Visit to a building contractor, handed over to design.

Their equipment workshop wants a low, driverless carrier (an AGV) for plasterboard pallets. It should drive under a pallet, lift it, ride the site elevator with it and set it down on the right floor. Today two people do this at night with a hand truck. The workshop will build ten a year for the firm's own sites.

**The pallet (fixed)**
- 225 mm clear height, 1,200 mm between two solid runners
- 910 mm deep along the direction of travel, boards 1,820 mm long across it
- 500 kg, with a flat underside

**What it must do**
- Lift the runners at least 20 mm off the floor in 6 seconds or less, and stay up without power.
- Drive forward at 0.8 m/s.
- Correct a 100 mm sideways error in front of a pallet with no room to back off and try again.
- Look for pallets from at least 500 mm above the floor.
- Run 3 hours between charges. Their site chargers are 48 V.
- Stop for people ahead of it, driving either way, with a stop button in reach at both ends when loaded.

**Where it works**
- Bare slabs, with one wheel up to 6 mm out of plane, 5 mm elevator sills, and offcuts up to 15 mm high between the wheels
- Grit, plaster dust and splashes
- At most 1,350 mm long, for the elevator cage
- At most 250 kg, for the workshop's hoist

**Money and making**
A middle-priced machine: reliability comes first, but nothing exotic. The workshop is a small metal shop with two fitters. It can't pay for moulds or dies, and its deburring drum takes only pieces up to about 200 mm.

## Design

**What 225 mm of height leaves**

I set the deck at 208 mm, which leaves 17 mm of air under the pallet. The lift must close that gap, make up for the springs sinking and still clear the floor by 20 mm. A stroke of 50 mm does it: 50 − 17 − 7.5 = 25.5 mm.

The body is 950 x 1,100 mm. A 250 mm nose ahead of it stands clear of a lifted pallet, so cameras and a stop button aren't covered on the ride.

The worst lift case is a pallet rocking on two opposite points. Each then takes half of 500 kg, about 2,450 N.

**Lifting without a moving deck**

A rising deck would open a gap along 4.1 m of edge at every lift, just where grit falls. Hydraulic cylinders would need a flow divider to stay level and valves to hold the load.

I keep the deck fixed and let four 50 mm stainless rams rise through it, each through a wiper. They stand at the middles of the sides, at x = ±385 and y = ±485. Each rides on a self-locking Tr20 x 4 screw in a bronze nut. At full lift 36 mm of ram is still in its bore.

Rubber pads grip the pallet. The wheels' spring brakes slow the loaded cart at 4 × (1.3 × 30 / 0.076) / 690 = 3.0 m/s², so the pads need a friction of about 0.3. I count on 0.5, still to be tested on a dusty pallet.

**One motor keeps four screws level**

Four lift motors would depend on software to stay in step, so one roller chain turns all four screws. A plain loop round them would run 26 mm outside the lines between their centres. The wheel motors' corners stand only 22 mm outside those lines, at the same height. The chain therefore runs out along each arm of a cross and back, over five idlers, and wraps every driven sprocket by 180 degrees.

With 17 teeth and a 4 mm lead, one tooth is 0.24 mm of height. That is how level the rams can be set.

The motor gives 1.27 N m. Through a 20:1 worm gearbox at 0.7, the chain at 0.9 and the screws at 0.33, the rams get 2π × 16 × 0.33 / 0.004 = 8.3 kN. The pallet needs 4.9 kN. At 3,000 rpm they rise 10 mm/s.

**Moving sideways in a low body**

Two driven wheels with castors can't correct sideways. Turned 15 degrees, the cart would need 370 mm of run to shift 100 mm. Steered wheels need a turning drive above them, and between a 152 mm wheel and the bay's roof there are 22 mm, of which the springs use 12.

Four driven Mecanum wheels move the cart sideways and turn it on the spot with no steering. On average each carries (190 + 500) / 4 = 173 kg, and each is rated for 250.

A 400 W motor through 30:1 gives 1.27 × 30 × 0.9 = 34 N m, or 450 N at the tread, so 1,800 N for the cart. Both front wheels on a 5 mm sill need about 1,300 N, and rolling at 3 % takes 200 N. At 100 rpm the wheel runs at 0.8 m/s.

**Keeping every wheel on the slab**

A Mecanum cart steers wrongly when one wheel lifts, so each wheel unit slides on four 16 mm rods that hang from a 20 mm roof plate. Soft springs (31 N/mm a wheel) carry the empty cart. After 2 mm, polyurethane buffers add 180 N/mm for the pallet.

One wheel 6 mm out of plane changes each spring by a quarter of that, 1.5 mm. Empty, this is 47 N out of 466 N, so all four wheels keep their grip. Loaded, it is 1.5 × (31 + 180) = 317 N, which brings a wheel to about 205 kg.

At the drive's 100 N m peak a wheel pushes 1,316 N forward and, through its 45 degree rollers, as much sideways: 1,861 N together. The rods bend under 1,861 N × 174 mm / 4 = 81 N m each, or 209 MPa at their finished 15.8 mm. Quenched and tempered 42CrMo4 yields at 750 MPa or more, so an evenly shared peak leaves them straight. Uneven sharing, and fatigue under the chrome at the press fit's edge, must still be worked out.

The wheel hub runs in a 6004 and a 6007 bearing, so the gearbox shaft passes only torque.

**A frame for ten a year**

Moulds are out, so the frame is mostly laser-cut 6061 plate, 6 to 20 mm thick, drilled, tapped and screwed. The 10 mm floor carries the jacks. An end ram's 2,450 N put 735 N on the cross member, which makes 125 N m at the edge of the motors' slots. Over the 278 mm of floor between them that is about 27 MPa. A side ram makes 2,450 N × 385 mm / 4 = 236 N m, and there the drivers' plates and the side wall stiffen the floor. Alone, the 118 mm of floor centred on the ram would see 120 MPa, and 6061-T6 yields at 240.

Wheel carriers are milled, because bearing and rod positions matter there. Rams, lifting screws and jack housings are turned. Chain ducts, motor hoods and scanner hoods are sintered in PA12, which gives thin closed shapes without tooling. Small plates are tumbled. The outer plates don't fit the drum, so a router breaks their edges. The large inner plates don't fit it either, and how their edges are broken is not settled yet.

Motors, gearboxes, wheels, bearings, chain, sensors, batteries and controllers are bought.

**Seeing far, then folding flat**

A telescopic mast would have to stack inside 208 mm. I fold a 25 mm square tube sideways into a trough in the nose. Raised, its lens is 580 mm up. The pole weighs 0.5 kg at 0.2 m, so about 1 N m, and head and lever add about as much. The worm gearmotor gives 6 N m, and a tolerance ring that slips at 7 N m guards it from knocks.

Two safety scanners look forward through slots in the nose. A third looks back from under the floor, inside a steel skid with ramps.

**Power and cables**

Two 24 V, 30 Ah packs in series hold 1,440 Wh. At an average of 400 W that is 3.6 hours. Two contactors and a precharge resistor feed five drivers, each with its own 30 A branch. Four drivers sit on plates that lead their heat into the side walls.

Cables run through windows in the cross members and along the chain ducts' lids, never beneath them. The motor leads leave their hoods through slotted doors with sponge flaps, since they move with the wheels.

**Assembly and service**

1. The floor takes ducts, hoods, cross members, roofs and end walls.
2. Wheel units are built on the bench and go up from below. Two shoulder screws hold each one.
3. The open chain is laid into the ducts, the jacks are set in, and the chain is drawn onto each sprocket, closed and tensioned.
4. Drivers, side walls, nose, batteries and deck skin follow.

A wheel unit comes out with its hood in place. The batteries lift out after sixteen deck screws and four of their own each.

**Check against the brief**

- Pallet height: met, 208 of 225 mm with the mast folded.
- Between the runners: met, about 1,129 mm over the isolator's handle, which leaves 26 mm on that side.
- Pallet depth of 910 mm: met; the rams reach 410 mm and the pallet sensor 441 mm from the middle, within 455 mm.
- Length: met, 1,218 of 1,350 mm over flashers and stop button.
- 500 kg, 20 mm clear, 6 s: met by calculation for a centred load on a flat slab, with 25.5 mm in 5 s. A load off centre and a slab out of plane remain to be calculated. The screws lock themselves.
- 0.8 m/s: met forward. Backward I allow 0.3 m/s.
- 100 mm sideways: not met driverless; the cart does it at 0.1 m/s, but only with an attendant at the switch.
- 6 mm out of plane: met; loaded, a wheel rises 7.5 + 1.5 = 9 of its 12 mm and bears 205 of 250 kg.
- 5 mm sill: the force is there; roller grip is to be tested.
- 15 mm offcuts: met. The axle caps clear 22 mm, and the skid about 17 mm with the rear springs fully pressed and the front ones fully extended.
- Viewpoint: met, 580 mm against 500.
- 3 hours at 48 V: 3.6 hours by estimate with new packs. Three hours take 1,200 of 1,440 Wh, which leaves 17 % for ageing. The average load and the packs' ageing are to be worked out, then tested.
- Mass: 190 of 250 kg by estimate, to be weighed.
- People ahead, stop buttons: scanners cover both directions and each end has a button. Stopping distances are to be tested.
- Grit and splashes: to be tested.
- Price: not costed; that must be done before release.

A weak spot I can't leave to the cart alone: the runners hide both flanks from any sensor on it, so no sensor watches sideways moves. They are slow, in short steps, with a sounder, but on its own the cart could still crush someone against a wall. The safety controller therefore allows sideways moves and turns on the spot, loaded or empty, only while an attendant who sees both flanks holds a hold-to-run switch. This is a three-position handset on a 3 m cable. It comes in the box and plugs into a socket among the rear buttons. Letting go, squeezing hard or pulling the plug stops the cart, and a link in the plug bars all other moves until it is out.

That costs driverless running at those places, and the contractor must say whether someone can be there at night. If not, something beside the cart's path has to watch the flanks. That is still to be worked out, and the model doesn't have it.

A weak spot I accept: changing batteries, greasing the screws and unplugging a wheel unit all mean taking off an 11 kg deck skin.



design.py (build123d, millimetres) builds the pieces and their assembly, and ends with product, the parts list, where each made piece names the folder of its shop programs. Its other words: bodies: what moves as one, the first standing still; joins: how the copies of a body hold; joints: a tree, each at 0 in the pose drawn; stops: copies that meet at the end of a range; couples: gears, screws, belts and cables; rolls: how it runs on the floor; springs: their two ends; cables: drawn only; order: each copy with the way it comes from, and how far; show: about six seconds of the product at work; along: threaded on before the wire is fixed; bends: pressed aside as the other moves; carries: the load of its use; yearly: how many are made in a year; spec: the ratings, loads, sizes and flows of such a product; drives: what moves each axis; tools: tool points with their payload; tolerances: datums, sizes and fits that matter, by piece. Part 1 of 4:

FILE: design.py
"""Low-floor pallet-lifting AGV for building sites: four sprung Mecanum wheels, four screw-driven rams that rise out of a fixed deck, a folding camera mast."""
from itertools import pairwise
from math import acos, asin, atan2, cos, hypot, pi, radians, sin, sqrt, tan

from build123d import *


X, Y, Z = Vector(1, 0, 0), Vector(0, 1, 0), Vector(0, 0, 1)
SIDES = (-1, 1)

# ---- Screws (ISO metric, coarse up to M10 and fine above, ISO 273 medium holes)
PITCH = {3: 0.5, 4: 0.7, 5: 0.8, 6: 1, 8: 1.25, 10: 1.5, 12: 1, 16: 1, 22: 1}
TAP_DRILL = {3: 2.5, 4: 3.3, 5: 4.2, 6: 5, 8: 6.8, 10: 8.5}
CLEARANCE = {3: 3.4, 4: 4.5, 5: 5.5, 6: 6.6, 8: 9}
HEX_KEY = {3: 2, 4: 2.5, 5: 3, 6: 4, 8: 5}
BUTTON_HEAD = {3: 5.7, 4: 7.6, 6: 10.5, 8: 14}
CAP_HEAD = {4: (7, 3), 5: (8.5, 4), 6: (10, 5)}  # diameter, key
SUNK_HEAD = 2.24  # ISO 10642 head, times the thread
PRESS, SHAFT_PRESS, BUSH_PRESS, SEAT_PRESS = 0.02, 0.01, 0.04, 0.03  # interference of bearings (N7 in bores, k5 on shafts), of bushes (r7 in H7) and of made pieces (s6 in H7)
WASHER = {6: (6.4, 18, 1.6), 8: (8.4, 24, 2)}  # ISO 7093
CIRCLIP = {20: (19, 1.2, 1.3)}  # DIN 471, by shaft: groove, ring, groove width
PIN_D, PIN_L = 6, 24  # ISO 8752 spring pin
DOWEL_D, DOWEL_L = 5, 16  # ISO 2338
EDGE_BREAK = 0.3  # ISO 13715: the chamfer on the cut edges of the outer plates and covers

# ---- Body
LENGTH, WIDTH = 950, 1100
WALL_Z0, WALL_Z1 = 54, 194
SIDE_T, PLATE_T = 6, 15
FLOOR_Z, FLOOR_T = 62, 10  # top and thickness of the floor plate
END_X, SIDE_Y = LENGTH / 2, WIDTH / 2
INNER_X, INNER_Y = END_X - PLATE_T, SIDE_Y - SIDE_T
WHEEL_X = 330
BAY_L = 2 * (INNER_X - WHEEL_X)
CROSS_X = WHEEL_X - BAY_L / 2 - PLATE_T / 2
WINDOW, WINDOW_Z, CORNER_R = (240, 88), 120, 8
TIE_Z = (94, 159)  # the large screws of the side walls
ROOF_T, ROOF_Y = 20, 230  # thickness and inner edge of the wheel bays' roofs
ROOF_Z, ROOF_SCREW_Z = WALL_Z1 - ROOF_T, 182
ROOF_WINDOW, ROOF_WINDOW_V, EYE_BOLT_V = (200, 80), 255, 196  # ISO 3266 eye bolts M10 hoist the cart once the deck is off
BAY_SCREW_Y, ROOF_SCREW_U = (240, 380, 518), 68
LEDGE_H, LEDGE_SCREW_Z, LEDGE_FLOOR_Y = 20, 68, (-310, -90, 0, 90, 310)
CROSS_FLOOR_Y, CROSS_DOWEL_Y = (60, 200, 350, 500), 430
CROSS_WINDOWS, CROSS_WINDOW_Z = ((55, 225), (255, 365)), (96, 160)  # for cables
WING_Y, MOTOR_SLOTS = 389, ((66, 139), (86, 306), (100, 379))  # the floor in the wheel bays; width and inner end of its slots for motor, gearbox and flange
BULKHEAD_T, BULKHEAD_SLOT_Z, BULKHEAD_SCREW_U = 10, 131, 80
HOOD_W, HOOD_FLANGE, HOOD_SCREW_Y = 94, 13, (180, 310)  # over the motor slots
HOOD_PORT, DOOR_LAP, DOOR_SCREW, DOOR_SLOT = (85, 46), 5, (8.5, 38), (9, 32)  # the opening at a motor's plugs, and its door with slots for the two cables
FLAP, FLAP_HOLE, FLAP_SLIT = (80, 42, 2), 7, 1.5
PRINT_WALL, EAR_T = 2, 4
HEAT_X, HEAT_PLATE, HEAT_SCREW_U, HEAT_SCREW_Z, HEAT_FLOOR_U = 94, (144, 12, 120), 62, (70, 172), 35
PANEL_Y, PANEL_Z, PANEL = 120, 132, (190, 96)  # switch box at +y, power plate at -y
PANEL_SCREW = (85, 39)
RECESS, RECESS_R, SWITCH_BOX_T, PANEL_T, POWER_PLATE_T = (144, 60), 7, 10, 3, 10
PANEL_HOLE = {22: 22.3, 16: 16.2}  # IEC 60947-5-1
CONTROLS = {"Start button": (-48, 10, 22), "Key switch": (-26, -17, 16), "Fault lamp": (0, -9, 16), "Handset socket": (-14, 11, 16), "Stop button": (44, -6, 22)}
GAUGE, GAUGE_AT, GAUGE_HOLE = (44, 14, 6), (42, 21), 9
RATING_PLATE, RATING_Y, RATING_Z = (120, 90, 1), 380, 120
DUCT_Y, DUCT_Z, DUCT = 135, 126, (160, 64)  # cable ways into the nose

# ---- Deck
RIM, SKIN_T, SKIN_INSET = (20, 10), 4, 4
SKIN_Z = WALL_Z1 + RIM[1]
DECK_TOP = SKIN_Z + SKIN_T
SIDE_RIM_SCREW, END_RIM_SCREW_Y = (110, 13), (-440, 0, 440)  # under the skin
SKIN_SCREW_X, SKIN_SCREW_Y = END_X - 12, (165, 495)
PALLET_SENSOR, PALLET_SENSOR_X = (12, 50), 435  # looks up from behind the rear ram; a pallet that moves 20 forward uncovers it

# ---- Wheel unit: u along the side wall from the axle, v inward from the wall's outer face
WHEEL_R, WHEEL_W, WHEEL_V = 76, 68, 57
ROLLERS, ROLLER_R, ROLLER_L, ROLLER_PIN = 10, 12.5, 64, 8
ROLLER_CIRCLE = WHEEL_R - ROLLER_R
WHEEL_BORE, WHEEL_PCD, WHEEL_SCREWS, WHEEL_SCREW_SEAT = 50, 66, 6, 6  # a key reaches the screws through the axle block's eyes
BLOCK_W, BLOCK_V, BLOCK_T, BLOCK_H, CAP_H, SPLIT = 156, 36, 18, 56, 53, 2
EYE_D, EYE_U, EYE_Z = 34, 33, 28
STUB_D, CLAMP_U, CLAMP_SEAT = 30, 63, 30
CHEEK_T, CHEEK_V, CHEEK_Z = 32, (12, 158), (42, 128)
CHEEK_U = (BLOCK_W + CHEEK_T) / 2
ARCH_V, ARCH_R = (54, 122), 10  # the cheek ends at axle height, square to the tread, and scrapes it
BLOCK_SCREW_Z, BLOCK_DOWEL_Z, PLATE_SCREW_V, PLATE_SCREW_Z, PLATE_DOWEL_Z = (98, 112), (84, 122), 151, (54, 98), (66, 118)
ROD_D, ROD_PLAY, ROD_HEAD, ROD_V = 16, 0.2, (19, 3), (30, 134)  # the play takes up the scatter of four rods' places
ROD_BUSH = (16, 18, 20)  # ISO 3547, one at each end of the bore
# Empty, 330 N stand on each pair of soft springs (31 N/mm), and a wheel can drop 8 and rise 12. Under a pallet the buffers add 180 N/mm: 500 kg sink the cart by 7.5
DROOP, BUMP = 8, 12
SPRING_V, SPRING_D, SPRING_WIRE, SPRING_COILS, SPRING_POCKET, SPRING_SET = 72, 25, 3.5, 10, 32, 11
LOAD_BUFFER, LOAD_BUFFER_V = (25, 44), 102
SPRING_Z = CHEEK_Z[1] - SPRING_POCKET
SPRING_L = ROOF_Z - SPRING_Z
POST_AF, POST_L = 14, SPRING_L - BUMP
STOP_SCREW, STOP_HEAD, STOP_THREAD = (10, 40), (16, 7), (8, 13)  # ISO 7379 shoulder screw
MOTOR_PLATE_V, MOTOR_PLATE_T, MOTOR_PLATE_H, MOTOR_PLATE_LIP = 136, 22, 100, 3
B6004, B6007 = (20, 42, 12), (35, 62, 14)  # ISO 15: bore, outside, width
HUB_FLANGE, HUB_RELIEF, HUB_PLAY = (84, 8), (30, 56), 0.05  # the gearbox's shaft floats in the hub and passes only torque
GEARBOX_V = MOTOR_PLATE_V + MOTOR_PLATE_T
GEAR_FLANGE, GEAR_PILOT, GEAR_PCD, GEAR_L, GEAR_SHAFT, GEAR_RATIO = (90, 10), (80, 5), 100, 110, (20, 40), 30
WHEEL_KEY, KEY_DEPTH = (6, 32), {6: (3.5, 2.8), 5: (3, 2.3)}  # DIN 6885 A; depth in shaft and hub
MOTOR_SQUARE, MOTOR_L, MOTOR_PILOT, MOTOR_PCD, MOTOR_FLANGE, MOTOR_SHAFT = 60, 140, (50, 3), 70, 8, (14, 30)
MOTOR_SOCKET_Z = (75, 122)  # power and brake, encoder

# ---- Lift: only the four rams move, in wipers, so no gap opens or shuts
JACK_X, JACK_Y, RAM_D = 385, 485, 50
JACKS = [(JACK_X, 0), (0, JACK_Y), (-JACK_X, 0), (0, -JACK_Y)]
STROKE, OVERRUN = 50, 1  # the stops lie so far beyond the switches
LEAD, SCREW_D, ROOT_PLAY = 4, 20, 0.25  # ISO 2904 Tr20 x 4
ROOT_FLAT = 1.4  # the floor of the screw's groove, which gives the flanks the play of ISO 2903 7e
FOOT, FOOT_T, FOOT_MOUTH, THRUST_T, THRUST_HOLE = 100, 20, 46, 5, 41
FOOT_GAP = 74  # against the pocket's wall the slack chain stands 1 clear of the teeth, so that a sprocket can be set into it or meshed anew
FOOT_TOP = FLOOR_Z + FOOT_T
JACK_Z = FOOT_TOP + THRUST_T
JACK_D, JACK_FLANGE_T, JACK_PCD, JACK_SCREW_ANGLES, JACK_WEB = 64, 11, 88, (-90, -30, 30, 90), 43
B3204, WIPER = (20, 47, 20.6), (58, 5)  # ISO 15; the wiper's seat
PAD, PAD_SEAT = (44, 3), (44.2, 2)  # pale rubber, which grips at 0.5 or more where the spring brakes need 0.31
RAM_L, RAM_PLAY, RAM_BORE, RAM_TOP_T = 94, 0.15, 25, 4.5
RAM_SCREW, RAM_SCREW_Z, RAM_SCREW_R, RAM_SLOT, NUT_HOLE_R = ((8, 10), (13, 5.5), (6, 11), 4), 10, 24.4, 8.4, 13  # ISO 7379: shoulder, head, thread, key
RAM_Z = DECK_TOP - PAD[1] + PAD_SEAT[1] - RAM_L
NUT_D, NUT_L, NUT_PRESS, SCREW_COLLAR, SPROCKET_BORE = 36, 30, 0.05, (26, 3.4), 14
RAM_SWITCH_Z, SWITCH_GAP = (RAM_Z + 4, RAM_Z + STROKE - 4), 1  # each switch is set by its thread and lock nut
CHAIN_PITCH, CHAIN_ROLLER, CHAIN_PLATE, CHAIN_INSIDE, TEETH, TOOTH_W = 9.525, 6.35, (8.2, 2.5), 5.7, 17, 5.3  # ISO 606 06B-1
CHAIN_PIN, CHAIN_CLIP = (3.3, 13.5), 3.3  # ISO 606 06B-1 at its widest: the pins, and what the connecting link adds on its clip's side, which is fitted upward
SPROCKET_R = CHAIN_PITCH / 2 / sin(pi / TEETH)
CHAIN_Z, SPROCKET_HUB, CROSS_PIN_Z, SHAFT_END_Z = 70.5, 27, 78.5, 68
LIFT_DRIVE = (128, -4 * SPROCKET_R)  # the chain runs out along each arm of a cross and back, and wraps every driven sprocket by 180 degrees
IDLERS = [(2 * i * SPROCKET_R, 2 * j * SPROCKET_R) for i, j in ((1, 1), (-1, 1), (-1, -1), (1, -3), (1, -1))]
IDLER_BORE, IDLER_W, IDLER_FOOT = 16, 13.3, 24
IDLER_Z = CHAIN_Z - IDLER_W / 2
DRIVE_PLATE_X, DRIVE_PLATE_W, DRIVE_PLATE_T, DRIVE_SCREW_X, DRIVE_SCREW_Y, TAKE_UP = (-35, 50), 128, 10, (13, 31), 50, 5  # 5 each way take up two pitches of chain
DRIVE_TOP = FOOT_TOP + DRIVE_PLATE_T
WORM_H, WORM_OFFSET, WORM_FACE, WORM_FEET, WORM_RATIO, MOTOR_KEY = 63, 30, 55, (22, 27), 20, (5, 20)
CHAIN_DUCT, CHAIN_DUCT_L, TIE_PITCH, LID_RIB = (68, 22), (250, 350), 50, 16
CHANNEL, CHANNEL_FLOOR, LEAD_IN = 11, 1, (10, 1.5)  # 11 x 21 under the lid, for 8.2 x 16.8 at the connecting link; each mouth flares sideways
DUCT_TOP, DUCT_SPACER = FLOOR_Z + CHAIN_DUCT[1], (7, CHAIN_DUCT[1] - EAR_T, 12)  # across flats, length, stud
COVER_X, COVER_Y, COVER_H, COVER_NOTCH, COVER_SCREW_Y = 87, -187, 26, (62, -62), (0, -150)

# ---- Nose and mast
NOSE_L, NOSE_Z, SHEET, BEND_R = 250, 64, 2, 2
BEND = SHEET + BEND_R
SEAM = 0.4  # the gap at the tray's corners before they are welded
NOSE_X = -END_X - NOSE_L
TRAY_X, TRAY_Z = NOSE_X + SHEET, NOSE_Z + SHEET
LID_Z, LID_LIP, SLIT_EAR = 203, 25, 18
STEP_X, STEP_Y, SHELF_Z, SHELF_LIP = -625, -75, 145, 10  # the rebate that takes the folded mast
TRAY_BACK_Z, TRAY_SCREW_Y, TRAY_SCREW_Z = 172, (-270, 0, 270), (92, 156)
ANGLE, ANGLE_T, ANGLE_L, ANGLE_SCREW_Y = 50, 5, 96, 515  # EN 10056
PILLAR_AF, PILLARS = 12, [(-700, -528), (-700, -100), (-598, 532), *((-497, y) for y in (-532, -300, 20, 300, 532))]
SHELF_PILLARS = [(-705, -55), (-705, 140), (-640, 250), (-640, 530), (-708, 470)]  # outside the scanner's field
SCAN_SLOT = (300, 14)  # open: a safety scanner may have no pane before it, so a hood shuts the nose behind it
GASKET_T, GASKET_GAP, GASKET_RIM, LENS_GASKET = 3, 2, 3.5, (28, 18)  # sponge rubber, squeezed by a third
LID_SEAL, LID_SEAL_BITE = (8, 20), 1  # black sponge behind the slit
SIGNALS = {"Flasher": [(-495, 90), (495, 90)], "Sounder": [(-150, 90)]}  # in the front face
FRONT_STOP, BRAKE_RELEASE, ANTENNA = (-695, 515), (-697, 70), (-660, 470)  # on the shelf, where no pallet covers them
CHARGE_SOCKET, ISOLATOR_AT = (-560, 165), (-560, 105)
CAMERA_X, CAMERA_BLOCK, CAMERA_SCREW, CAMERA_SIZE = -680, (40, 30, 10), 12, 29
POLE, POLE_WALL, POLE_Z = 25, 2, (200, 540)
BUFFER, BUFFER_Y = (20, 15), 330
PIVOT_Z = SHELF_Z + BUFFER[1] + POLE / 2
BRACKET_T, BRACKET_Y, BRACKET_SCREW_Y = 10, (STEP_Y + 1, 102), (-58, 66)
STAY_Y, STAY_Z = 42, 160
LEVER_T, LEVER_GAP, LEVER_R, LEVER_L, LEVER_FLAG, LEVER_SCREW_Z = 12, 8, 18, 118, (32, 14), (42, 72, 102)
LEVER_X = STEP_X - LEVER_GAP - LEVER_T
POLE_X = LEVER_X - POLE / 2
MAST_BOSS, MAST_BUSH, SPINDLE_END, SPINDLE_PLAY = (45, 34), (20, 26, 30), 16, 0.1  # ISO 2795 bush
MAST_SHAFT, MAST_SHAFT_L, SLIP_RING, MAST_MOTOR_SCREW = 10, 16, (12, 12), 17
MAST_SWITCH_AT = [(-28, 0), (88, -9.5)]  # from the pivot: up, at the lever's flag; down, at its arm
NUT_BAR, LEVER_BAR_Z, HEAD_BAR_Z = (6, 15), (18, 110), (-32, 3)  # each stands out of the pole, to be gripped while its screws go in
MAST_CABLE = (POLE_X, -20, 22)  # hole in the shelf, wide enough for the camera's USB plug
HEAD_W, HEAD_H, HEAD_T, HEAD_FOOT, HEAD_SCREW_Z, SPACER_L, SPACER_Y = 50, 62, 3, 27, (-10, -24), 20, 21
HEAD_Z = POLE_Z[1] + 2
HEAD_LENS_Z, HEAD_PLUG, HEAD_SCREW = 38, (-9, 14, 12), (12, 46)

# ---- Electrics
SOCKET, TERMINAL, EAR = (13, 10, 8), (20, 18, 12), 10
BATTERY, BATTERY_AT, BATTERY_EAR = (144, 240, 126), (109, 232), (60, 20, 4)  # two packs, which lift out once the deck skin is off
DRIVER, DRIVER_Z, DRIVER_SCREW, LIFT_DRIVER = (90, 84, 28), 120, (39, 36), (-136, -110)
FUSE_BOX, FUSE_BOX_AT = (130, 120, 44), (-110, -275)
CONTACTOR, CONTACTOR_X, CONTACTOR_Y = (62, 60, 50), (72, 144), -345
RESISTOR, RESISTOR_AT = (40, 28, 16), (-150, -390)
CHOPPER, ISOLATOR, ISOLATOR_NECK, ISOLATOR_STEM = (60, 130, 30), (50, 50, 40), 10, 8
TIE_MOUNT = (20, 20, 4)
# the face that each set of tie mounts sticks to, the way it looks, and the mounts' places on it
TIE_MOUNTS = [
    ("Bulkhead-3", -Y, MOTOR_SLOTS[-1][1] - BULKHEAD_T, [(-440, 135), (-225, 130)]),
    ("Chain cover-1", Z, FLOOR_Z + COVER_H, [(-45, -75), (35, 60)]),
    ("Cross member-1", -X, -CROSS_X - PLATE_T / 2, [(-330, 80), (-45, 125), (45, 150), (80, 85), (300, 85)]),
    ("Cross member-1", X, PLATE_T / 2 - CROSS_X, [(-435, 170), (-375, 120), (-235, 120), (-200, 180), (-15, 165), (45, 120), (380, 145)]),
    ("Cross member-2", -X, CROSS_X - PLATE_T / 2, [(-375, 140), (-315, 85), (-220, 180), (380, 140)]),
    ("Cross member-2", X, CROSS_X + PLATE_T / 2, [(-340, 80), (-190, 170), (-5, 135), (195, 170), (340, 85)]),
    ("Floor plate-1", Z, FLOOR_Z, [(220, 90)]),
    ("Front wall-1", X, -INNER_X, [(-170, 170), (-45, 110), (45, 125), (165, 170)]),
    ("Motor hood left hand-1", Z, BULKHEAD_SLOT_Z + PRINT_WALL, [(300, -315)]),
    ("Motor hood right hand-1", Z, BULKHEAD_SLOT_Z + PRINT_WALL, [(-360, -170), (-300, -170)]),
    ("Nose tray-1", -X, -END_X - SHEET, [(-455, 155), (-235, 130), (-15, 125), (230, 90), (230, 150), (390, 95), (450, 150)]),
    ("Nose tray-1", Z, TRAY_Z, [(-670, 470), (-640, -30), (-605, 310), (-600, -270), (-505, -85), (-505, 65), (-500, -250)]),
]
# case, middle on the tray, and the plugs on its top, row by row
NOSE_UNITS = {
    "Computer": ((140, 160, 50), (-590, -440), [("scanner 1", "search camera", "CAN", "12 V", "safety"), ("scanner 2", "marker camera", "radio")]),
    "Safety controller": ((90, 150, 50), (-565, 130), [("scanner 1", "IO board"), ("computer", "scanner 3"), ("flasher 1", "scanner 2", "sounder", "pallet"), ("front stop", "flasher 2"),
                                                     ("24 V", "rear stop"), ("relays", "drivers"), ("contactor 1", "contactor 2")]),
    "Converter 24 V": ((110, 60, 30), (-560, 265), [("IO board", "safety", "loop", "remote", "48 V")]),
    "Converter 12 V": ((80, 50, 25), (-555, 350), [("computer", "48 V")]),
    "Radio": ((80, 50, 25), (-560, -310), [("computer", "aerial")]),
}
PLUG_PITCH = 20
# Two scanners look out of the nose. The third looks back under the rear wall, 46 above the ground, out of a steel skid; its field ends at 80 degrees each way, short of the wheel carriers
SCANNER, SCAN_HEAD, SCAN_PLANE, SCANNER_THREAD = (80, 80, 36), (64, 32), 22, 11
NOSE_SCANNER, REAR_SCANNER, SCANNER_LIFT = (-676, 310), (400, 93), 6
SKID, SKID_ENDS, SKID_RAMP, SKID_SOLE, SKID_RIM, SKID_STEP_X, SKID_DRAIN = (90, 20), (-98, 57), 30, 3, 9, 2, 10  # section; its ends at half height, from the scanner's axis
SKID_TAIL, SKID_SCREW, SKID_THREAD = 52, ((-72, -52), 28), 12
SCAN_Z = TRAY_Z + SCANNER[2] + SCAN_PLANE
BOARD, BOARD_R, BOARD_AT, BOARD_SCREW = (100, 120, 1.6), 3, (-570, -200), (45, 55)
BOARD_Z = TRAY_Z + SPACER_L
BOARD_PLUGS = {"24 V": (-40, 38), "mast motor": (-40, 10), "computer": (-40, -18), "drivers": (-40, -38),
               "lift down": (40, 40), "lift up": (40, 24), "mast down": (40, 8), "mast up": (40, -8), "start": (40, -25), "lamp": (40, -41), "safety": (10, -51)}
PLUG_H = 7


# ================================================================ Features
def at(x, y, z, way=Z, across=None):
    """A place whose z axis points along way; a hole or a screw goes in against it."""
    return Plane((x, y, z), x_dir=across, z_dir=way).location


def ring(pcd, count, z, way=Z, start=45):
    return [Rot(0, 0, start + 360 * k / count) * at(pcd / 2, 0, z, way) for k in range(count)]


def four(x, y, z, way=Z):
    return [at(i * x, j * y, z, way) for i in SIDES for j in SIDES]


def on(place, places):
    return [place * p for p in places]


def back(places, by):
    """The same axes, taken by so much further out."""
    return [p * Pos(0, 0, by) for p in places]


def drill(d, depth, places):
    with Locations(*places):
        Cylinder(d / 2, depth, align=(Align.CENTER, Align.CENTER, Align.MAX), mode=Mode.SUBTRACT)


def clear(m, depth, places):
    drill(CLEARANCE[m], depth, places)


def tap_blind(m, depth, places):
    drill(m, depth, places)
    drill(TAP_DRILL[m], depth + 3 * PITCH[m], places)


def countersink(m, depth, places):
    clear(m, depth, places)
    r = SUNK_HEAD * m / 2
    with Locations(*places):
        Cone(1, r, r - 1, align=(Align.CENTER, Align.CENTER, Align.MAX), mode=Mode.SUBTRACT)


def rod(d, z0, z1, mode=Mode.ADD):
    with Locations((0, 0, (z0 + z1) / 2)):
        Cylinder(d / 2, z1 - z0, mode=mode)


def block(x, y, z, mode=Mode.ADD):
    with Locations((sum(x) / 2, sum(y) / 2, sum(z) / 2)):
        Box(x[1] - x[0], y[1] - y[0], z[1] - z[0], mode=mode)


def span(size):
    return -size / 2, size / 2


def half_section(*corners):
    """The section of a turned piece through corners (diameter, z) or (diameter, z, chamfer)."""
    points, plain = [], [Vector(c[0] / 2, c[1]) for c in corners]
    for k, (corner, p) in enumerate(zip(corners, plain)):
        points += [p + (q - p).normalized() * corner[2] for q in (plain[k - 1], plain[(k + 1) % len(plain)])] if len(corner) > 2 else [p]
    with BuildSketch(Plane.XZ) as section:
        Polygon(*points, align=None)
    return section.sketch


def rounded(plane, size, r, middles=((0, 0),)):
    with BuildSketch(plane) as shape:
        with Locations(*middles):
            RectangleRounded(*size, r) if r else Rectangle(*size)
    return shape.sketch


def hexagon(z, across_flats):
    with BuildSketch(Plane.XY.offset(z)) as shape:
        RegularPolygon(across_flats / 2, 6, major_radius=False)
    return shape.sketch


def flange(corner, leg, inward, bent, outline):
    """A flange at 90 degrees. corner lies on the outer mould line; the bend runs over bent, and outline is (along the bend, up the leg)."""
    side = Plane(corner, x_dir=leg.cross(inward), z_dir=inward)
    with BuildSketch(Plane(side.from_local_coords((bent[0], BEND, BEND)), x_dir=-leg, z_dir=side.x_dir)) as bend:
        Circle(BEND)
        Circle(BEND_R, mode=Mode.SUBTRACT)
        Rectangle(BEND, BEND, align=Align.MIN, mode=Mode.INTERSECT)
    with BuildSketch(side) as face:
        Polygon((bent[0], BEND), (bent[1], BEND), *outline, align=None)
    extrude(bend.sketch, bent[1] - bent[0], dir=side.x_dir)
    extrude(face.sketch, SHEET, dir=inward)


def key_outline(size, x, z):
    """A round-ended key or its seat, seen along x."""
    with BuildSketch(Plane.YZ.offset(x)) as shape:
        with Locations((0, z)):
            SlotOverall(size[1], size[0], rotation=90)
    return shape.sketch


def keyway(d, key, z0, z1):
    block((0, d / 2 + KEY_DEPTH[key[0]][1]), span(key[0]), (z0, z1), Mode.SUBTRACT)


# ================================================================ Hole patterns that two pieces share
TURNS = [Rot(0, 0, 0), Rot(0, 0, 180)]
ACROSS = Plane.YZ  # sketches on the plates that stand across the body: (y, z)
ALONG = Plane.XZ  # sketches on the plates that stand along it: (x, z)

SIDE_TIES = [at(s * x, 0, z, -Y) for s in SIDES for x in (CROSS_X, END_X - PLATE_T / 2) for z in TIE_Z]
SIDE_ROOF_SCREWS = [at(s * (WHEEL_X + ROOF_SCREW_U), 0, ROOF_SCREW_Z, -Y) for s in SIDES]
HEAT_SCREWS = [at(s * HEAT_SCREW_U, 0, z, -Y) for s in SIDES for z in HEAT_SCREW_Z]
SIDE_HEAT_SCREWS = [Pos(s * HEAT_X, 0, 0) * p for s in SIDES for p in HEAT_SCREWS]
PLATE_ENDS = [at(0, s * INNER_Y, z, s * Y) for s in SIDES for z in TIE_Z]
ROOF_ROW = [at(PLATE_T / 2, s * y, ROOF_SCREW_Z, X) for s in SIDES for y in BAY_SCREW_Y]
LEDGE_ROW = [at(PLATE_T / 2, s * y, LEDGE_SCREW_Z, X) for s in SIDES for y in BAY_SCREW_Y]
CROSS_FEET = [at(0, s * y, FLOOR_Z, -Z) for s in SIDES for y in CROSS_FLOOR_Y]
CROSS_DOWELS = [at(0, s * CROSS_DOWEL_Y, FLOOR_Z, -Z) for s in SIDES]
LEDGE_FEET = [at(0, y, FLOOR_Z, -Z) for y in LEDGE_FLOOR_Y]
HEAT_FEET = [at(s * HEAT_FLOOR_U, HEAT_PLATE[1] / 2, FLOOR_Z, -Z) for s in SIDES]
BULKHEAD_FEET = [at(s * BULKHEAD_SCREW_U, 0, FLOOR_Z, -Z) for s in SIDES]
PANEL_SCREWS = [at(i * PANEL_SCREW[0], j * PANEL_SCREW[1], 0) for i in (-1, 0, 1) for j in SIDES]
TRAY_SCREWS = [at(-END_X, y, z, -X) for y in TRAY_SCREW_Y for z in TRAY_SCREW_Z]
ANGLE_SCREWS = [at(-END_X, s * ANGLE_SCREW_Y, z, -X) for s in SIDES for z in TRAY_SCREW_Z]
STAY_SCREWS = [at(-INNER_X, s * STAY_Y, STAY_Z, X) for s in SIDES]
SIDE_RIM_SCREWS = [at(s * SIDE_RIM_SCREW[0], SIDE_RIM_SCREW[1], WALL_Z1) for s in SIDES]
END_RIM_SCREWS = [at(0, y, WALL_Z1) for y in END_RIM_SCREW_Y]
SKIN_ROW = [at(0, s * y, SKIN_Z) for s in SIDES for y in SKIN_SCREW_Y]
SKIN_SCREWS = [Pos(s * x, 0, SKIN_T) * p for s in SIDES for x in (CROSS_X, SKIN_SCREW_X) for p in SKIN_ROW]
DOOR_V, DOOR_CABLES = GEARBOX_V + GEAR_L + sum(MOTOR_SOCKET_Z) / 2, span(MOTOR_SOCKET_Z[1] - MOTOR_SOCKET_Z[0])
DOOR_SCREWS = [at(DOOR_SCREW[0], s * DOOR_SCREW[1], 0) for s in SIDES]
SKID_SCREWS = [at(x, s * SKID_SCREW[1], 0) for x in SKID_SCREW[0] for s in SIDES]
PALLET_SENSOR_PLACE = at(PALLET_SENSOR_X, 0, DECK_TOP)
JACK_SCREWS = [Rot(0, 0, angle) * at(JACK_PCD / 2, 0, 0) for angle in JACK_SCREW_ANGLES]
DRIVE_SCREWS = [at(x, s * DRIVE_SCREW_Y, 0) for x in DRIVE_SCREW_X for s in SIDES]
WORM_SCREWS = four(*WORM_FEET, 0, -Z)
TENSION_SCREW = at(CROSS_X + PLATE_T / 2, LIFT_DRIVE[1], FOOT_TOP + DRIVE_PLATE_T / 2, X)
COVER_SCREWS = [at(0, y, FLOOR_Z) for y in COVER_SCREW_Y]
BATTERY_SCREWS = four(BATTERY_EAR[0] / 2 - 12, (BATTERY[1] + BATTERY_EAR[1]) / 2, 0)
DRIVER_SCREWS = four(*DRIVER_SCREW, 0)
MAST_MOTOR_SCREWS = four(MAST_MOTOR_SCREW, MAST_MOTOR_SCREW, 0, -Z)
CAMERA_SCREWS = [at(s * CAMERA_SCREW, 0, 0, -Z) for s in SIDES]
LEVER_SCREWS = [at(0, 0, z, X) for z in LEVER_SCREW_Z]
HEAD_SCREWS = [at(0, 0, z, X) for z in HEAD_SCREW_Z]
SPACER_AXES = [at(0, s * SPACER_Y, HEAD_H / 2, X) for s in SIDES]
MAST_CAMERA_SCREWS = [at(0, s * HEAD_SCREW[0], HEAD_SCREW[1], X) for s in SIDES]


def ear_screws(case):
    return [at(0, s * (case[1] + EAR) / 2, 0) for s in SIDES]


def base_screws(case):
    return four(case[0] / 2 - 5, case[1] / 2 - 5, 0, -Z)


def hood_screws(hand):
    """The fourth corner is the door's."""
    return [at(s * (HOOD_W + HOOD_FLANGE) / 2, SIDE_Y - y, FLOOR_Z) for s, y in ((-hand, HOOD_SCREW_Y[0]), (-hand, HOOD_SCREW_Y[1]), (hand, HOOD_SCREW_Y[1]))]


def duct_screws(length):
    return [at(x, 0, FLOOR_Z) for x in (TIE_PITCH / 2, length - TIE_PITCH / 2)]


CORNERS = {"front left": (0, -1), "rear left": (0, 1), "rear right": (1, -1), "front right": (1, 1)}  # side, and end as that side's wall has it
CORNER_PLACES = {corner: TURNS[side] * Pos(end * WHEEL_X, -SIDE_Y, 0) for corner, (side, end) in CORNERS.items()}
CROSS_PLACES = [t * Pos(-CROSS_X, 0, 0) for t in TURNS]
LEDGE_PLACES = [t * Pos(INNER_X - PLATE_T / 2, 0, 0) for t in TURNS]
FLOOR_DOWELS = back([place * p for place in CROSS_PLACES for p in CROSS_DOWELS], FLOOR_T)
HEAT_PLACES = [t * Pos(s * HEAT_X, -INNER_Y, 0) for t in TURNS for s in SIDES]
BULKHEAD_PLACES = [t * Pos(WHEEL_X, s * (MOTOR_SLOTS[-1][1] - BULKHEAD_T / 2), 0) for t in TURNS for s in SIDES]
JACK_PLACES = [Pos(x, y, FLOOR_Z) * Rot(0, 0, 90 * k) for k, (x, y) in enumerate(JACKS)]
ARM_DUCTS = [CHAIN_DUCT_L[k] for k in (0, 1, 0, 0)]
DUCT_PLACES = [Pos(x, y) * Rot(0, 0, 90 * k) * Pos(-FOOT_MOUTH - 1 - length, 0) for k, ((x, y), length) in enumerate(zip(JACKS, ARM_DUCTS))]
DUCT_FEET = [place * p for place, length in zip(DUCT_PLACES, ARM_DUCTS) for p in duct_screws(length)]
HOOD_FEET = [CORNER_PLACES[corner] * p for corner, (_, end) in CORNERS.items() for p in hood_screws(-end)]
DOOR_PLACES = {corner: CORNER_PLACES[corner] * at(-end * HOOD_W / 2, DOOR_V, FLOOR_Z, Z, -end * X) for corner, (_, end) in CORNERS.items()}
DOOR_FEET = [place * p for place in DOOR_PLACES.values() for p in DOOR_SCREWS]
DRIVE_PLACE, IDLER_PLACES = Pos(*LIFT_DRIVE, FLOOR_Z), [Pos(x, y, FLOOR_Z) for x, y in IDLERS]
BATTERY_PLACES, CONTACTOR_PLACES = [Pos(s * BATTERY_AT[0], BATTERY_AT[1], FLOOR_Z) for s in SIDES], [Pos(x, CONTACTOR_Y, FLOOR_Z) for x in CONTACTOR_X]
LIFT_DRIVER_PLACE, FUSE_BOX_PLACE, RESISTOR_PLACE = Pos(*LIFT_DRIVER, FLOOR_Z), Pos(*FUSE_BOX_AT, FLOOR_Z), Pos(*RESISTOR_AT, FLOOR_Z)
BATTERY_FEET = [place * p for place in BATTERY_PLACES for p in BATTERY_SCREWS]
FLOOR_UNIT_FEET = (on(LIFT_DRIVER_PLACE, DRIVER_SCREWS) + on(FUSE_BOX_PLACE, ear_screws(FUSE_BOX)) + on(RESISTOR_PLACE, ear_screws(RESISTOR))
                   + [place * p for place in CONTACTOR_PLACES for p in ear_screws(CONTACTOR)])
DRIVER_ON_PLATE = at(0, HEAT_PLATE[1], DRIVER_Z, Y, -X)
CHOPPER_ON_PLATE = at(0, 0, -POWER_PLATE_T, -Z, Y)
SCANNER_PLACES = [Pos(NOSE_SCANNER[0], s * NOSE_SCANNER[1], TRAY_Z) for s in SIDES]
FLOOR_SCANNER, SKID_PLACE = at(*REAR_SCANNER, FLOOR_Z + SCANNER_LIFT + SCANNER[2], -Z, -X), Pos(*REAR_SCANNER, FLOOR_Z - FLOOR_T)
SCANNER_SHOULDER = four(SCANNER[0] / 2 - 5, SCANNER[1] / 2 - 5, SCANNER[2])
FLOOR_SCANNER_SCREWS, SKID_TOPS = back(on(FLOOR_SCANNER, SCANNER_SHOULDER), SCANNER_LIFT + FLOOR_T), back(on(SKID_PLACE, SKID_SCREWS), FLOOR_T)
LEDGE_FLOOR_SCREWS = back([place * p for place in LEDGE_PLACES for p in LEDGE_FEET], FLOOR_T)  # countersunk, to stay out of the rear scanner's fan
BRACKET_FEET = [at(STEP_X + BRACKET_T / 2, y, TRAY_Z, -Z) for y in BRACKET_SCREW_Y]
BRACKET_TOPS = [at(STEP_X + BRACKET_T / 2, y, LID_Z) for y in BRACKET_SCREW_Y]
MAST_BOSS_PLACE = at(STEP_X + BRACKET_T, 0, PIVOT_Z, X, Y)
MAST_MOTOR_PLACE = MAST_BOSS_PLACE * Pos(0, 0, MAST_BOSS[1])
BOARD_FEET = on(Pos(*BOARD_AT, TRAY_Z), four(*BOARD_SCREW, 0, -Z))


# ================================================================ Frame
def make_floor_plate():
    """Carries the jacks, the chain, the batteries and the rear scanner; the wheels' gearmotors hang in its slots"""
    feet = [(CROSS_PLACES, CROSS_FEET), (HEAT_PLACES, HEAT_FEET), (BULKHEAD_PLACES, BULKHEAD_FEET)]
    with BuildPart() as plate:
        with BuildSketch(Plane.XY.offset(FLOOR_Z - FLOOR_T)) as outline:
            Rectangle(2 * CROSS_X + PLATE_T, 2 * INNER_Y)
            Rectangle(2 * INNER_X, 2 * WING_Y)
            fillet([v for v in outline.vertices() if abs(v.X) < WHEEL_X and abs(v.Y) < INNER_Y], 18)
            for wide, y in MOTOR_SLOTS:
                with Locations(*[(i * WHEEL_X, j * (y + WING_Y) / 2) for i in SIDES for j in SIDES]):
                    Rectangle(wide, WING_Y - y, mode=Mode.SUBTRACT)
            with Locations(*[(i * (WHEEL_X - MOTOR_SQUARE / 2), j * (SIDE_Y - GEARBOX_V - GEAR_L - z)) for i in SIDES for j in SIDES for z in MOTOR_SOCKET_Z]):
                Rectangle(2 * SOCKET[2] + 6, SOCKET[0] + 5, mode=Mode.SUBTRACT)
            fillet([v for v in outline.vertices() if abs(abs(v.X) - WHEEL_X) < BLOCK_W / 2], 3)
        extrude(amount=FLOOR_T)
        drill(SCAN_HEAD[0] + 1, FLOOR_T, back([SKID_PLACE], FLOOR_T))
        countersink(4, FLOOR_T, FLOOR_SCANNER_SCREWS)
        countersink(6, FLOOR_T, LEDGE_FLOOR_SCREWS)
        clear(6, FLOOR_T, SKID_TOPS)
        clear(6, FLOOR_T, back([place * p for places, pattern in feet for place in places for p in pattern], FLOOR_T))
        drill(PIN_D, FLOOR_T, FLOOR_DOWELS)
        drill(8, FLOOR_T, IDLER_PLACES)
        drill(6, FLOOR_T, BATTERY_FEET + on(DRIVE_PLACE, DRIVE_SCREWS) + [place * p for place in JACK_PLACES for p in JACK_SCREWS])
        drill(4, FLOOR_T, FLOOR_UNIT_FEET + HOOD_FEET + DOOR_FEET + DUCT_FEET + COVER_SCREWS)
    return plate.part


def cross_outline(z0):
    return rounded(ACROSS, (2 * INNER_Y, WALL_Z1 - z0), 0, [(0, (z0 + WALL_Z1) / 2)])


def make_cross_member():
    """Between the middle bay and the wheel bays; carries the deck skin, and bridges a chain duct"""
    low, high = CROSS_WINDOW_Z
    with BuildPart() as plate:
        extrude(cross_outline(FLOOR_Z), PLATE_T / 2, both=True)
        block(span(PLATE_T), span(WIDTH - 2 * RIM[0] - 2), (WALL_Z1, SKIN_Z))
        for y0, y1 in CROSS_WINDOWS:
            extrude(rounded(ACROSS, (y1 - y0, high - low), 12, [(s * (y0 + y1) / 2, (low + high) / 2) for s in SIDES]), PLATE_T, both=True, mode=Mode.SUBTRACT)
        extrude(rounded(ACROSS, (CHAIN_DUCT[0] + 4, 2 * (CHAIN_DUCT[1] + PRINT_WALL + LID_RIB + 3)), 5, [(0, FLOOR_Z)]), PLATE_T, both=True, mode=Mode.SUBTRACT)
        clear(6, PLATE_T, ROOF_ROW + [CROSS_PLACES[1].inverse() * TENSION_SCREW])
        tap_blind(8, 17, PLATE_ENDS)
        tap_blind(6, 15, CROSS_FEET)
        tap_blind(4, 10, SKIN_ROW)
        drill(PIN_D, PIN_L - FLOOR_T + 3, CROSS_DOWELS)
    return plate.part


def make_side_wall():
    with BuildPart() as wall:
        with BuildSketch(ALONG):
            with Locations((0, (WALL_Z0 + WALL_Z1) / 2)):
                Rectangle(LENGTH, WALL_Z1 - WALL_Z0)
            with Locations(*[(s * WHEEL_X, WINDOW_Z) for s in SIDES]):
                RectangleRounded(*WINDOW, CORNER_R, mode=Mode.SUBTRACT)
        extrude(amount=-SIDE_T)
        clear(8, SIDE_T, SIDE_TIES)
        clear(6, SIDE_T, SIDE_HEAT_SCREWS)
        countersink(6, SIDE_T, SIDE_ROOF_SCREWS)
    return wall.part


def make_rear_wall():
    with BuildPart() as wall:
        extrude(cross_outline(WALL_Z0), PLATE_T / 2, both=True)
        extrude(rounded(ACROSS, RECESS, RECESS_R, [(PANEL_Y, PANEL_Z)]), PLATE_T, both=True, mode=Mode.SUBTRACT)
        clear(6, PLATE_T, ROOF_ROW + LEDGE_ROW + [at(PLATE_T / 2, s * PANEL_Y, PANEL_Z, X, Y) * p for s in SIDES for p in PANEL_SCREWS])
        tap_blind(8, 17, PLATE_ENDS)
        tap_blind(4, 12, END_RIM_SCREWS)
    return wall.part


def make_front_wall():
    """Behind the nose, so its screws are countersunk"""
    with BuildPart() as wall:
        extrude(cross_outline(WALL_Z0), PLATE_T / 2, both=True)
        extrude(rounded(ACROSS, DUCT, 12, [(s * DUCT_Y, DUCT_Z) for s in SIDES]), PLATE_T, both=True, mode=Mode.SUBTRACT)
        countersink(6, PLATE_T, ROOF_ROW + LEDGE_ROW)
        drill(6, PLATE_T, [at(PLATE_T / 2, y, z, X) for y in (-ANGLE_SCREW_Y, *TRAY_SCREW_Y, ANGLE_SCREW_Y) for z in TRAY_SCREW_Z])
        clear(4, PLATE_T, [at(PLATE_T / 2, s * STAY_Y, STAY_Z, X) for s in SIDES])
        tap_blind(8, 17, PLATE_ENDS)
        tap_blind(4, 12, END_RIM_SCREWS)
    return wall.part


def make_ledge():
    """Hangs the floor's wing on an end wall"""
    with BuildPart() as bar:
        extrude(rounded(Plane.XY.offset(FLOOR_Z), (PLATE_T, 2 * INNER_Y), 0), LEDGE_H)
        drill(6, PLATE_T, LEDGE_ROW)
        drill(6, LEDGE_H, LEDGE_FEET)
    return bar.part


ROD_SEATS = [at(s * CHEEK_U, v, WALL_Z1) for s in SIDES for v in ROD_V]
POST_SCREWS, LOAD_BUFFER_SCREWS = ([at(s * CHEEK_U, v, WALL_Z1) for s in SIDES] for v in (SPRING_V, LOAD_BUFFER_V))


def make_roof_plate():
    """Shuts a wheel bay from above; guide rods, spring posts and buffers hang from it"""
    depth = SIDE_Y - ROOF_Y
    with BuildPart() as plate:
        with BuildSketch(Plane.XY.offset(ROOF_Z)):
            with Locations((0, (SIDE_T + depth) / 2)):
                Rectangle(BAY_L, depth - SIDE_T)
            with Locations((0, ROOF_WINDOW_V)):
                RectangleRounded(*ROOF_WINDOW, 20, mode=Mode.SUBTRACT)
        extrude(amount=ROOF_T)
        drill(ROD_D, ROOF_T, ROD_SEATS)
        chamfer([e for e in plate.edges().filter_by(GeomType.CIRCLE).group_by(Axis.Z)[-1] if e.radius < ROD_D], 0.5)
        clear(6, ROOF_T, POST_SCREWS + LOAD_BUFFER_SCREWS)
        drill(10, ROOF_T, [at(0, EYE_BOLT_V, WALL_Z1)])
        tap_blind(6, 13, [at(s * BAY_L / 2, SIDE_Y - y, ROOF_SCREW_Z, s * X) for s in SIDES for y in BAY_SCREW_Y])
        tap_blind(6, 16, [at(s * ROOF_SCREW_U, SIDE_T, ROOF_SCREW_Z, -Y) for s in SIDES])
        tap_blind(4, 12, SIDE_RIM_SCREWS)
    return plate.part


def make_bulkhead():
    """The inner wall of a wheel bay; the gearbox rides in its slot, which opens only into the motor hood"""
    top, gap = ROOF_Z - 1, 0.5
    with BuildPart() as plate:
        with BuildSketch(ALONG):
            with Locations((0, (FLOOR_Z + top) / 2)):
                Rectangle(BAY_L - 2 * gap, top - FLOOR_Z)
            with Locations((0, FLOOR_Z)):
                RectangleRounded(MOTOR_SLOTS[1][0], 2 * (BULKHEAD_SLOT_Z - FLOOR_Z), 5, mode=Mode.SUBTRACT)
            with Locations((BAY_L / 2, FLOOR_Z)):
                RectangleRounded(2 * (PLATE_T + 2 * gap), 2 * (LEDGE_H + 2 * gap), 2, mode=Mode.SUBTRACT)
        extrude(amount=BULKHEAD_T / 2, both=True)
        tap_blind(6, 15, BULKHEAD_FEET)
    return plate.part


def make_motor_hood(hand):
    """Shuts a motor's slot in the floor against grit and spray; fingers reach the motor's two plugs through the port in its side"""
    mouth, tail = SIDE_Y - MOTOR_SLOTS[-1][1] + BULKHEAD_T + 0.3, SIDE_Y - MOTOR_SLOTS[0][1] + 1
    inside, high = HOOD_W - 2 * PRINT_WALL, BULKHEAD_SLOT_Z - FLOOR_Z
    with BuildPart() as hood:
        with BuildSketch(ALONG.offset(-mouth)):
            with Locations((0, FLOOR_Z)):
                RectangleRounded(HOOD_W, 2 * (high + PRINT_WALL), 5 + PRINT_WALL)
                Rectangle(HOOD_W, 2 * high, align=(Align.CENTER, Align.MAX), mode=Mode.SUBTRACT)
                Rectangle(HOOD_W + 2 * HOOD_FLANGE, EAR_T, align=(Align.CENTER, Align.MIN))
        extrude(amount=mouth - tail - PRINT_WALL)
        extrude(rounded(ALONG.offset(-mouth), (inside, 2 * high), 5, [(0, FLOOR_Z)]), mouth - tail, mode=Mode.SUBTRACT)
        extrude(rounded(ACROSS, (HOOD_PORT[0], 2 * HOOD_PORT[1]), 4, [(DOOR_V, FLOOR_Z)]), hand * HOOD_W, mode=Mode.SUBTRACT)
        extrude(rounded(ACROSS.offset(hand * HOOD_W / 2), (HOOD_PORT[0] + 2 * DOOR_LAP + 2, 3 * EAR_T), 0, [(DOOR_V, FLOOR_Z)]), hand * HOOD_FLANGE, mode=Mode.SUBTRACT)
        clear(4, EAR_T, back(hood_screws(hand), EAR_T))
    return hood.part


def make_hood_door():
    """Goes on over the two cables once they are plugged in; they ride in its slots with the wheel"""
    wide, high = HOOD_PORT[0] + 2 * DOOR_LAP, HOOD_PORT[1] + DOOR_LAP
    with BuildPart() as door:
        block((0, PRINT_WALL), span(wide), (0, high))
        block((0, DOOR_SCREW[0] + 6), span(wide), (0, EAR_T))
        extrude(rounded(ACROSS, (DOOR_SLOT[0], 2 * DOOR_SLOT[1]), 4, [(y, 0) for y in DOOR_CABLES]), HOOD_W, mode=Mode.SUBTRACT)
        clear(4, EAR_T, back(DOOR_SCREWS, EAR_T))
    return door.part


def make_door_flap():
    """Sponge rubber behind the door's slots; its slits close round the cables"""
    wide, high, thick = FLAP
    with BuildPart() as flap:
        with BuildSketch(ACROSS):
            Rectangle(wide, high, align=(Align.CENTER, Align.MIN))
            with Locations(*[(y, 0) for y in DOOR_CABLES]):
                Rectangle(FLAP_SLIT, 2 * DOOR_SLOT[1], mode=Mode.SUBTRACT)
                with Locations((0, WHEEL_R - FLOOR_Z)):
                    Circle(FLAP_HOLE / 2, mode=Mode.SUBTRACT)
        extrude(amount=-thick)
    return flap.part


def make_scanner_spacer():
    """Lifts the rear scanner, so that its head ends inside the skid"""
    with BuildPart() as plate:
        extrude(rounded(Plane.XY, [v + 4 for v in SCANNER[:2]], 4), SCANNER_LIFT)
        rod(SCAN_HEAD[0] + 1, 0, SCANNER_LIFT, Mode.SUBTRACT)
        clear(4, SCANNER_LIFT, back(SCANNER_SHOULDER, SCANNER_LIFT - SCANNER[2]))
    return plate.part


def make_scanner_skid():
    """Under the floor, round the rear scanner's head: the cart rides up over a batten or a hose on its ramps, and the beam leaves over its low rim"""
    (wide, high), (front, rear) = SKID, SKID_ENDS
    run = high / 2 / tan(radians(SKID_RAMP))
    with BuildPart() as skid:
        with BuildSketch(ALONG):
            Polygon((front - run, 0), (front + run, -high), (rear - run, -high), (rear + run, 0), align=None)
        extrude(amount=wide / 2, both=True)
        block((SKID_STEP_X, rear + run), span(wide), (SKID_RIM - high, 0), Mode.SUBTRACT)
        block((SKID_TAIL, rear + run), span(wide), (-high, 0), Mode.SUBTRACT)
        rod(SCAN_HEAD[0] + 2, SKID_SOLE - high, 0, Mode.SUBTRACT)
        rod(SKID_DRAIN, -high, 0, Mode.SUBTRACT)
        tap_blind(6, SKID_THREAD, SKID_SCREWS)
    return skid.part


def make_heat_plate():
    """Leads a servo driver's heat into the side wall and stiffens the floor beside the jack"""
    wide, thick, high = HEAT_PLATE
    with BuildPart() as plate:
        extrude(rounded(ALONG, (wide, high), 3, [(0, FLOOR_Z + high / 2)]), -thick)
        drill(6, thick, HEAT_SCREWS)
        drill(4, thick, on(DRIVER_ON_PLATE, DRIVER_SCREWS))
        tap_blind(6, 14, HEAT_FEET)
    return plate.part


def make_power_plate():
    """Leads the brake chopper's heat into the rear wall"""
    with BuildPart() as plate:
        extrude(rounded(Plane.XY, PANEL, 3), -POWER_PLATE_T)
        drill(6, POWER_PLATE_T, PANEL_SCREWS)
        drill(4, POWER_PLATE_T, on(CHOPPER_ON_PLATE, ear_screws(CHOPPER)))
    return plate.part

def make_switch_box():
    """The recess that keeps the buttons behind the rear wall's face; only the stop button stands 8 proud, for a palm or a boot."""
    with BuildPart() as box:
        extrude(rounded(Plane.XY, PANEL, 0), -SWITCH_BOX_T)
        extrude(rounded(Plane.XY, RECESS, RECESS_R), PANEL_T - SWITCH_BOX_T, mode=Mode.SUBTRACT)
        for u, v, d in CONTROLS.values():
            drill(PANEL_HOLE[d], SWITCH_BOX_T, [at(u, v, 0)])
        drill(GAUGE_HOLE, SWITCH_BOX_T, [at(*GAUGE_AT, 0)])
        drill(6, SWITCH_BOX_T, PANEL_SCREWS)
    return box.part


def make_rating_plate():
    with BuildPart() as plate:
        extrude(rounded(Plane.XY, RATING_PLATE[:2], 2), RATING_PLATE[2])
    return plate.part


def make_side_rim():
    """The deck's bright edge; the skin lies on it."""
    with BuildPart() as bar:
        block(span(LENGTH), (0, RIM[0]), (WALL_Z1, SKIN_Z))
        countersink(4, RIM[1], [Pos(s * WHEEL_X, 0, RIM[1]) * p for s in SIDES for p in SIDE_RIM_SCREWS])
    return bar.part


def make_end_rim():
    with BuildPart() as bar:
        block((END_X - RIM[0], END_X), span(WIDTH - 2 * RIM[0] - 1), (WALL_Z1, SKIN_Z))
        countersink(4, RIM[1], on(Pos(END_X - PLATE_T / 2, 0, RIM[1]), END_RIM_SCREWS))
        drill(4, RIM[1], on(Pos(SKIN_SCREW_X, 0, 0), SKIN_ROW))
    return bar.part


def make_deck_skin():
    """A cover of 11 kg: the pallet stands on the rams."""
    with BuildPart() as skin:
        with BuildSketch(Plane.XY.offset(SKIN_Z)):
            RectangleRounded(LENGTH - 2 * SKIN_INSET, WIDTH - 2 * SKIN_INSET, 2)
            with Locations(*JACKS):
                Circle(RAM_D / 2 + 1.5, mode=Mode.SUBTRACT)
        extrude(amount=SKIN_T)
        countersink(4, SKIN_T, SKIN_SCREWS)
        drill(6, SKIN_T, [at(s * CROSS_X, 0, DECK_TOP) for s in SIDES])  # two knobs screw in here to lift it off
        drill(PALLET_SENSOR[0], SKIN_T, [PALLET_SENSOR_PLACE])
    return skin.part


# ================================================================ Wheel unit
BLOCK_MID = BLOCK_V + BLOCK_T / 2
CHEEK_SCREWS = [(BLOCK_MID, z) for z in BLOCK_SCREW_Z] + [(PLATE_SCREW_V, z) for z in PLATE_SCREW_Z]
CHEEK_DOWELS = [(BLOCK_MID, z) for z in BLOCK_DOWEL_Z] + [(PLATE_SCREW_V, z) for z in PLATE_DOWEL_Z]
BLOCK_DOWELS = [at(s * BLOCK_W / 2, 0, z - WHEEL_R, s * X) for s in SIDES for z in BLOCK_DOWEL_Z]
PLATE_DOWELS = [at(s * BLOCK_W / 2, WHEEL_R - z, PLATE_SCREW_V - GEARBOX_V, s * X) for s in SIDES for z in PLATE_DOWEL_Z]
DOWEL_DEPTH = DOWEL_L / 2 + 1
CLAMP_SCREWS = [at(s * CLAMP_U, 0, -SPLIT / 2 - CLAMP_SEAT, -Z) for s in SIDES]
HUB_SHOULDER = MOTOR_PLATE_V + MOTOR_PLATE_LIP - WHEEL_V
HUB_L = HUB_SHOULDER + B6007[2] - 1


def make_carrier_cheek():
    """Slides on two rods, with spring and buffer between them. Its holes go through, so that one cheek serves both sides."""
    high = CHEEK_Z[1] - CHEEK_Z[0]
    with BuildPart() as cheek:
        with BuildSketch(ACROSS):
            with Locations((sum(CHEEK_V) / 2, sum(CHEEK_Z) / 2)):
                Rectangle(CHEEK_V[1] - CHEEK_V[0], high)
            with Locations((sum(ARCH_V) / 2, CHEEK_Z[0])):
                RectangleRounded(ARCH_V[1] - ARCH_V[0], 2 * (WHEEL_R - CHEEK_Z[0]), ARCH_R, mode=Mode.SUBTRACT)
        extrude(amount=CHEEK_T / 2, both=True)
        drill(ROD_BUSH[1], high, [at(0, v, CHEEK_Z[1]) for v in ROD_V])
        drill(SPRING_D + 1, SPRING_POCKET, [at(0, SPRING_V, CHEEK_Z[1])])
        chamfer([e for e in cheek.edges().filter_by(GeomType.CIRCLE) if round(e.arc_center.Z) in CHEEK_Z], 0.5)
        drill(STOP_SCREW[0] + 1, high, [at(0, SPRING_V, CHEEK_Z[1])])
        clear(6, CHEEK_T, [at(CHEEK_T / 2, v, z, X) for v, z in CHEEK_SCREWS])
        drill(DOWEL_D, CHEEK_T, [at(CHEEK_T / 2, v, z, X) for v, z in CHEEK_DOWELS])
    return cheek.part


def make_guide_rod():
    """Pressed down through the roof, which takes its bending over the whole thickness."""
    (head, high), seat, d = ROD_HEAD, ROD_D + SEAT_PRESS, ROD_D - ROD_PLAY
    end = CHEEK_Z[0] - WALL_Z1
    with BuildPart() as guide:
        revolve(half_section((0, end), (d, end, 1.5), (d, -ROOF_T - 1), (seat, -ROOF_T), (seat, 0), (head, 0), (head, high, 0.5), (0, high)), Axis.Z)
    return guide.part


def block_outline(width, height, way):
    """One half of the axle block, seen along the axle."""
    with BuildSketch(ALONG) as half:
        with Locations((0, way * (SPLIT + height) / 2)):
            Rectangle(width, height)
        Circle(STUB_D / 2, mode=Mode.SUBTRACT)
        with Locations(*[(s * EYE_U, way * EYE_Z) for s in SIDES]):
            Circle(EYE_D / 2, mode=Mode.SUBTRACT)
    return half.sketch


def make_axle_block():
    with BuildPart() as upper:
        extrude(block_outline(BLOCK_W, BLOCK_H, 1), BLOCK_T / 2, both=True)
        tap_blind(6, 15, [at(s * BLOCK_W / 2, 0, z - WHEEL_R, s * X) for s in SIDES for z in BLOCK_SCREW_Z])
        drill(DOWEL_D, DOWEL_DEPTH, BLOCK_DOWELS)
        tap_blind(6, 12, [at(s * CLAMP_U, 0, SPLIT / 2, -Z) for s in SIDES])
    return upper.part


def make_axle_cap():
    with BuildPart() as lower:
        extrude(block_outline(BLOCK_W - 4, CAP_H, -1), BLOCK_T / 2, both=True)
        clear(6, CLAMP_SEAT, CLAMP_SCREWS)
        drill(11, CAP_H - CLAMP_SEAT, back(CLAMP_SCREWS, CAP_H - CLAMP_SEAT))
    return lower.part


def make_stub_axle():
    seat, d = WHEEL_V - BLOCK_V, B6004[0] + SHAFT_PRESS
    with BuildPart() as stub:
        revolve(half_section((0, -2), (STUB_D, -2, 1), (STUB_D, BLOCK_T, 0.5), (25, BLOCK_T), (25, seat), (d, seat), (d, seat + B6004[2], 0.5), (0, seat + B6004[2])), Axis.Z)
    return stub.part


def make_motor_plate():
    """Holds the inner wheel bearing and the gearbox's pilot in one bore"""
    with BuildPart() as plate:
        extrude(rounded(Plane.XY, (BLOCK_W, MOTOR_PLATE_H), 0), -MOTOR_PLATE_T)
        drill(GEAR_PILOT[0], GEAR_PILOT[1], [at(0, 0, 0)])
        drill(B6007[1] - PRESS, MOTOR_PLATE_T - MOTOR_PLATE_LIP, [at(0, 0, 0)])
        chamfer([e for e in plate.edges().filter_by(GeomType.CIRCLE) if (round(2 * e.radius), round(e.arc_center.Z)) in ((GEAR_PILOT[0], 0), (B6007[1], -GEAR_PILOT[1]))], 0.5)
        drill(B6007[1] - 6, MOTOR_PLATE_T, [at(0, 0, 0)])
        drill(6, MOTOR_PLATE_T, ring(GEAR_PCD, 4, 0))
        tap_blind(6, 15, [at(s * BLOCK_W / 2, WHEEL_R - z, PLATE_SCREW_V - GEARBOX_V, s * X) for s in SIDES for z in PLATE_SCREW_Z])
        drill(DOWEL_D, DOWEL_DEPTH, PLATE_DOWELS)
    return plate.part


HUB_SCREWS = ring(WHEEL_PCD, WHEEL_SCREWS, WHEEL_W + HUB_FLANGE[1], Z, 30)


def make_wheel_hub():
    """Pilots the wheel; 6004 in its outer end, 6007 on its inner end, keyed to the gearbox"""
    pilot, flange_top, bore, journal = WHEEL_BORE - 0.05, WHEEL_W + HUB_FLANGE[1], B6004[1] - PRESS, B6007[0] + SHAFT_PRESS
    socket = GEAR_SHAFT[0] + HUB_PLAY
    with BuildPart() as hub:
        revolve(half_section((bore, 0, 0.5), (pilot, 0, 1), (pilot, WHEEL_W), (HUB_FLANGE[0], WHEEL_W, 0.5), (HUB_FLANGE[0], flange_top, 0.5), (42, flange_top), (42, HUB_SHOULDER),
                             (journal, HUB_SHOULDER), (journal, HUB_L, 0.5), (socket, HUB_L, 0.5), (socket, HUB_RELIEF[1]), HUB_RELIEF, (HUB_RELIEF[0], B6004[2]), (bore, B6004[2])), Axis.Z)
        keyway(GEAR_SHAFT[0], WHEEL_KEY, HUB_RELIEF[1], HUB_L)
        drill(6, HUB_FLANGE[1], HUB_SCREWS)
    return hub.part


def make_wheel_spring():
    """Its coils are drawn as their envelope"""
    with BuildPart() as spring:
        rod(SPRING_D, 0, SPRING_L)
        rod(SPRING_D - 2 * SPRING_WIRE, 0, SPRING_L, Mode.SUBTRACT)
    return spring.part


def make_spring_post():
    """Guides the spring, is the bump stop, and holds the shoulder screw that is the rebound stop"""
    with BuildPart() as post:
        extrude(hexagon(0, POST_AF), -POST_L)
        tap_blind(6, 13, [at(0, 0, 0)])
        tap_blind(STOP_THREAD[0], STOP_THREAD[1] + 2, [at(0, 0, -POST_L, -Z)])
    return post.part


def roller_places(hand):
    return [Rot(0, 0, 360 * k / ROLLERS) * at(0, ROLLER_CIRCLE, WHEEL_W / 2, (-1, 0, hand), Y) for k in range(ROLLERS)]


WHEEL_SEATS = ring(WHEEL_PCD, WHEEL_SCREWS, WHEEL_SCREW_SEAT, -Z, 30)
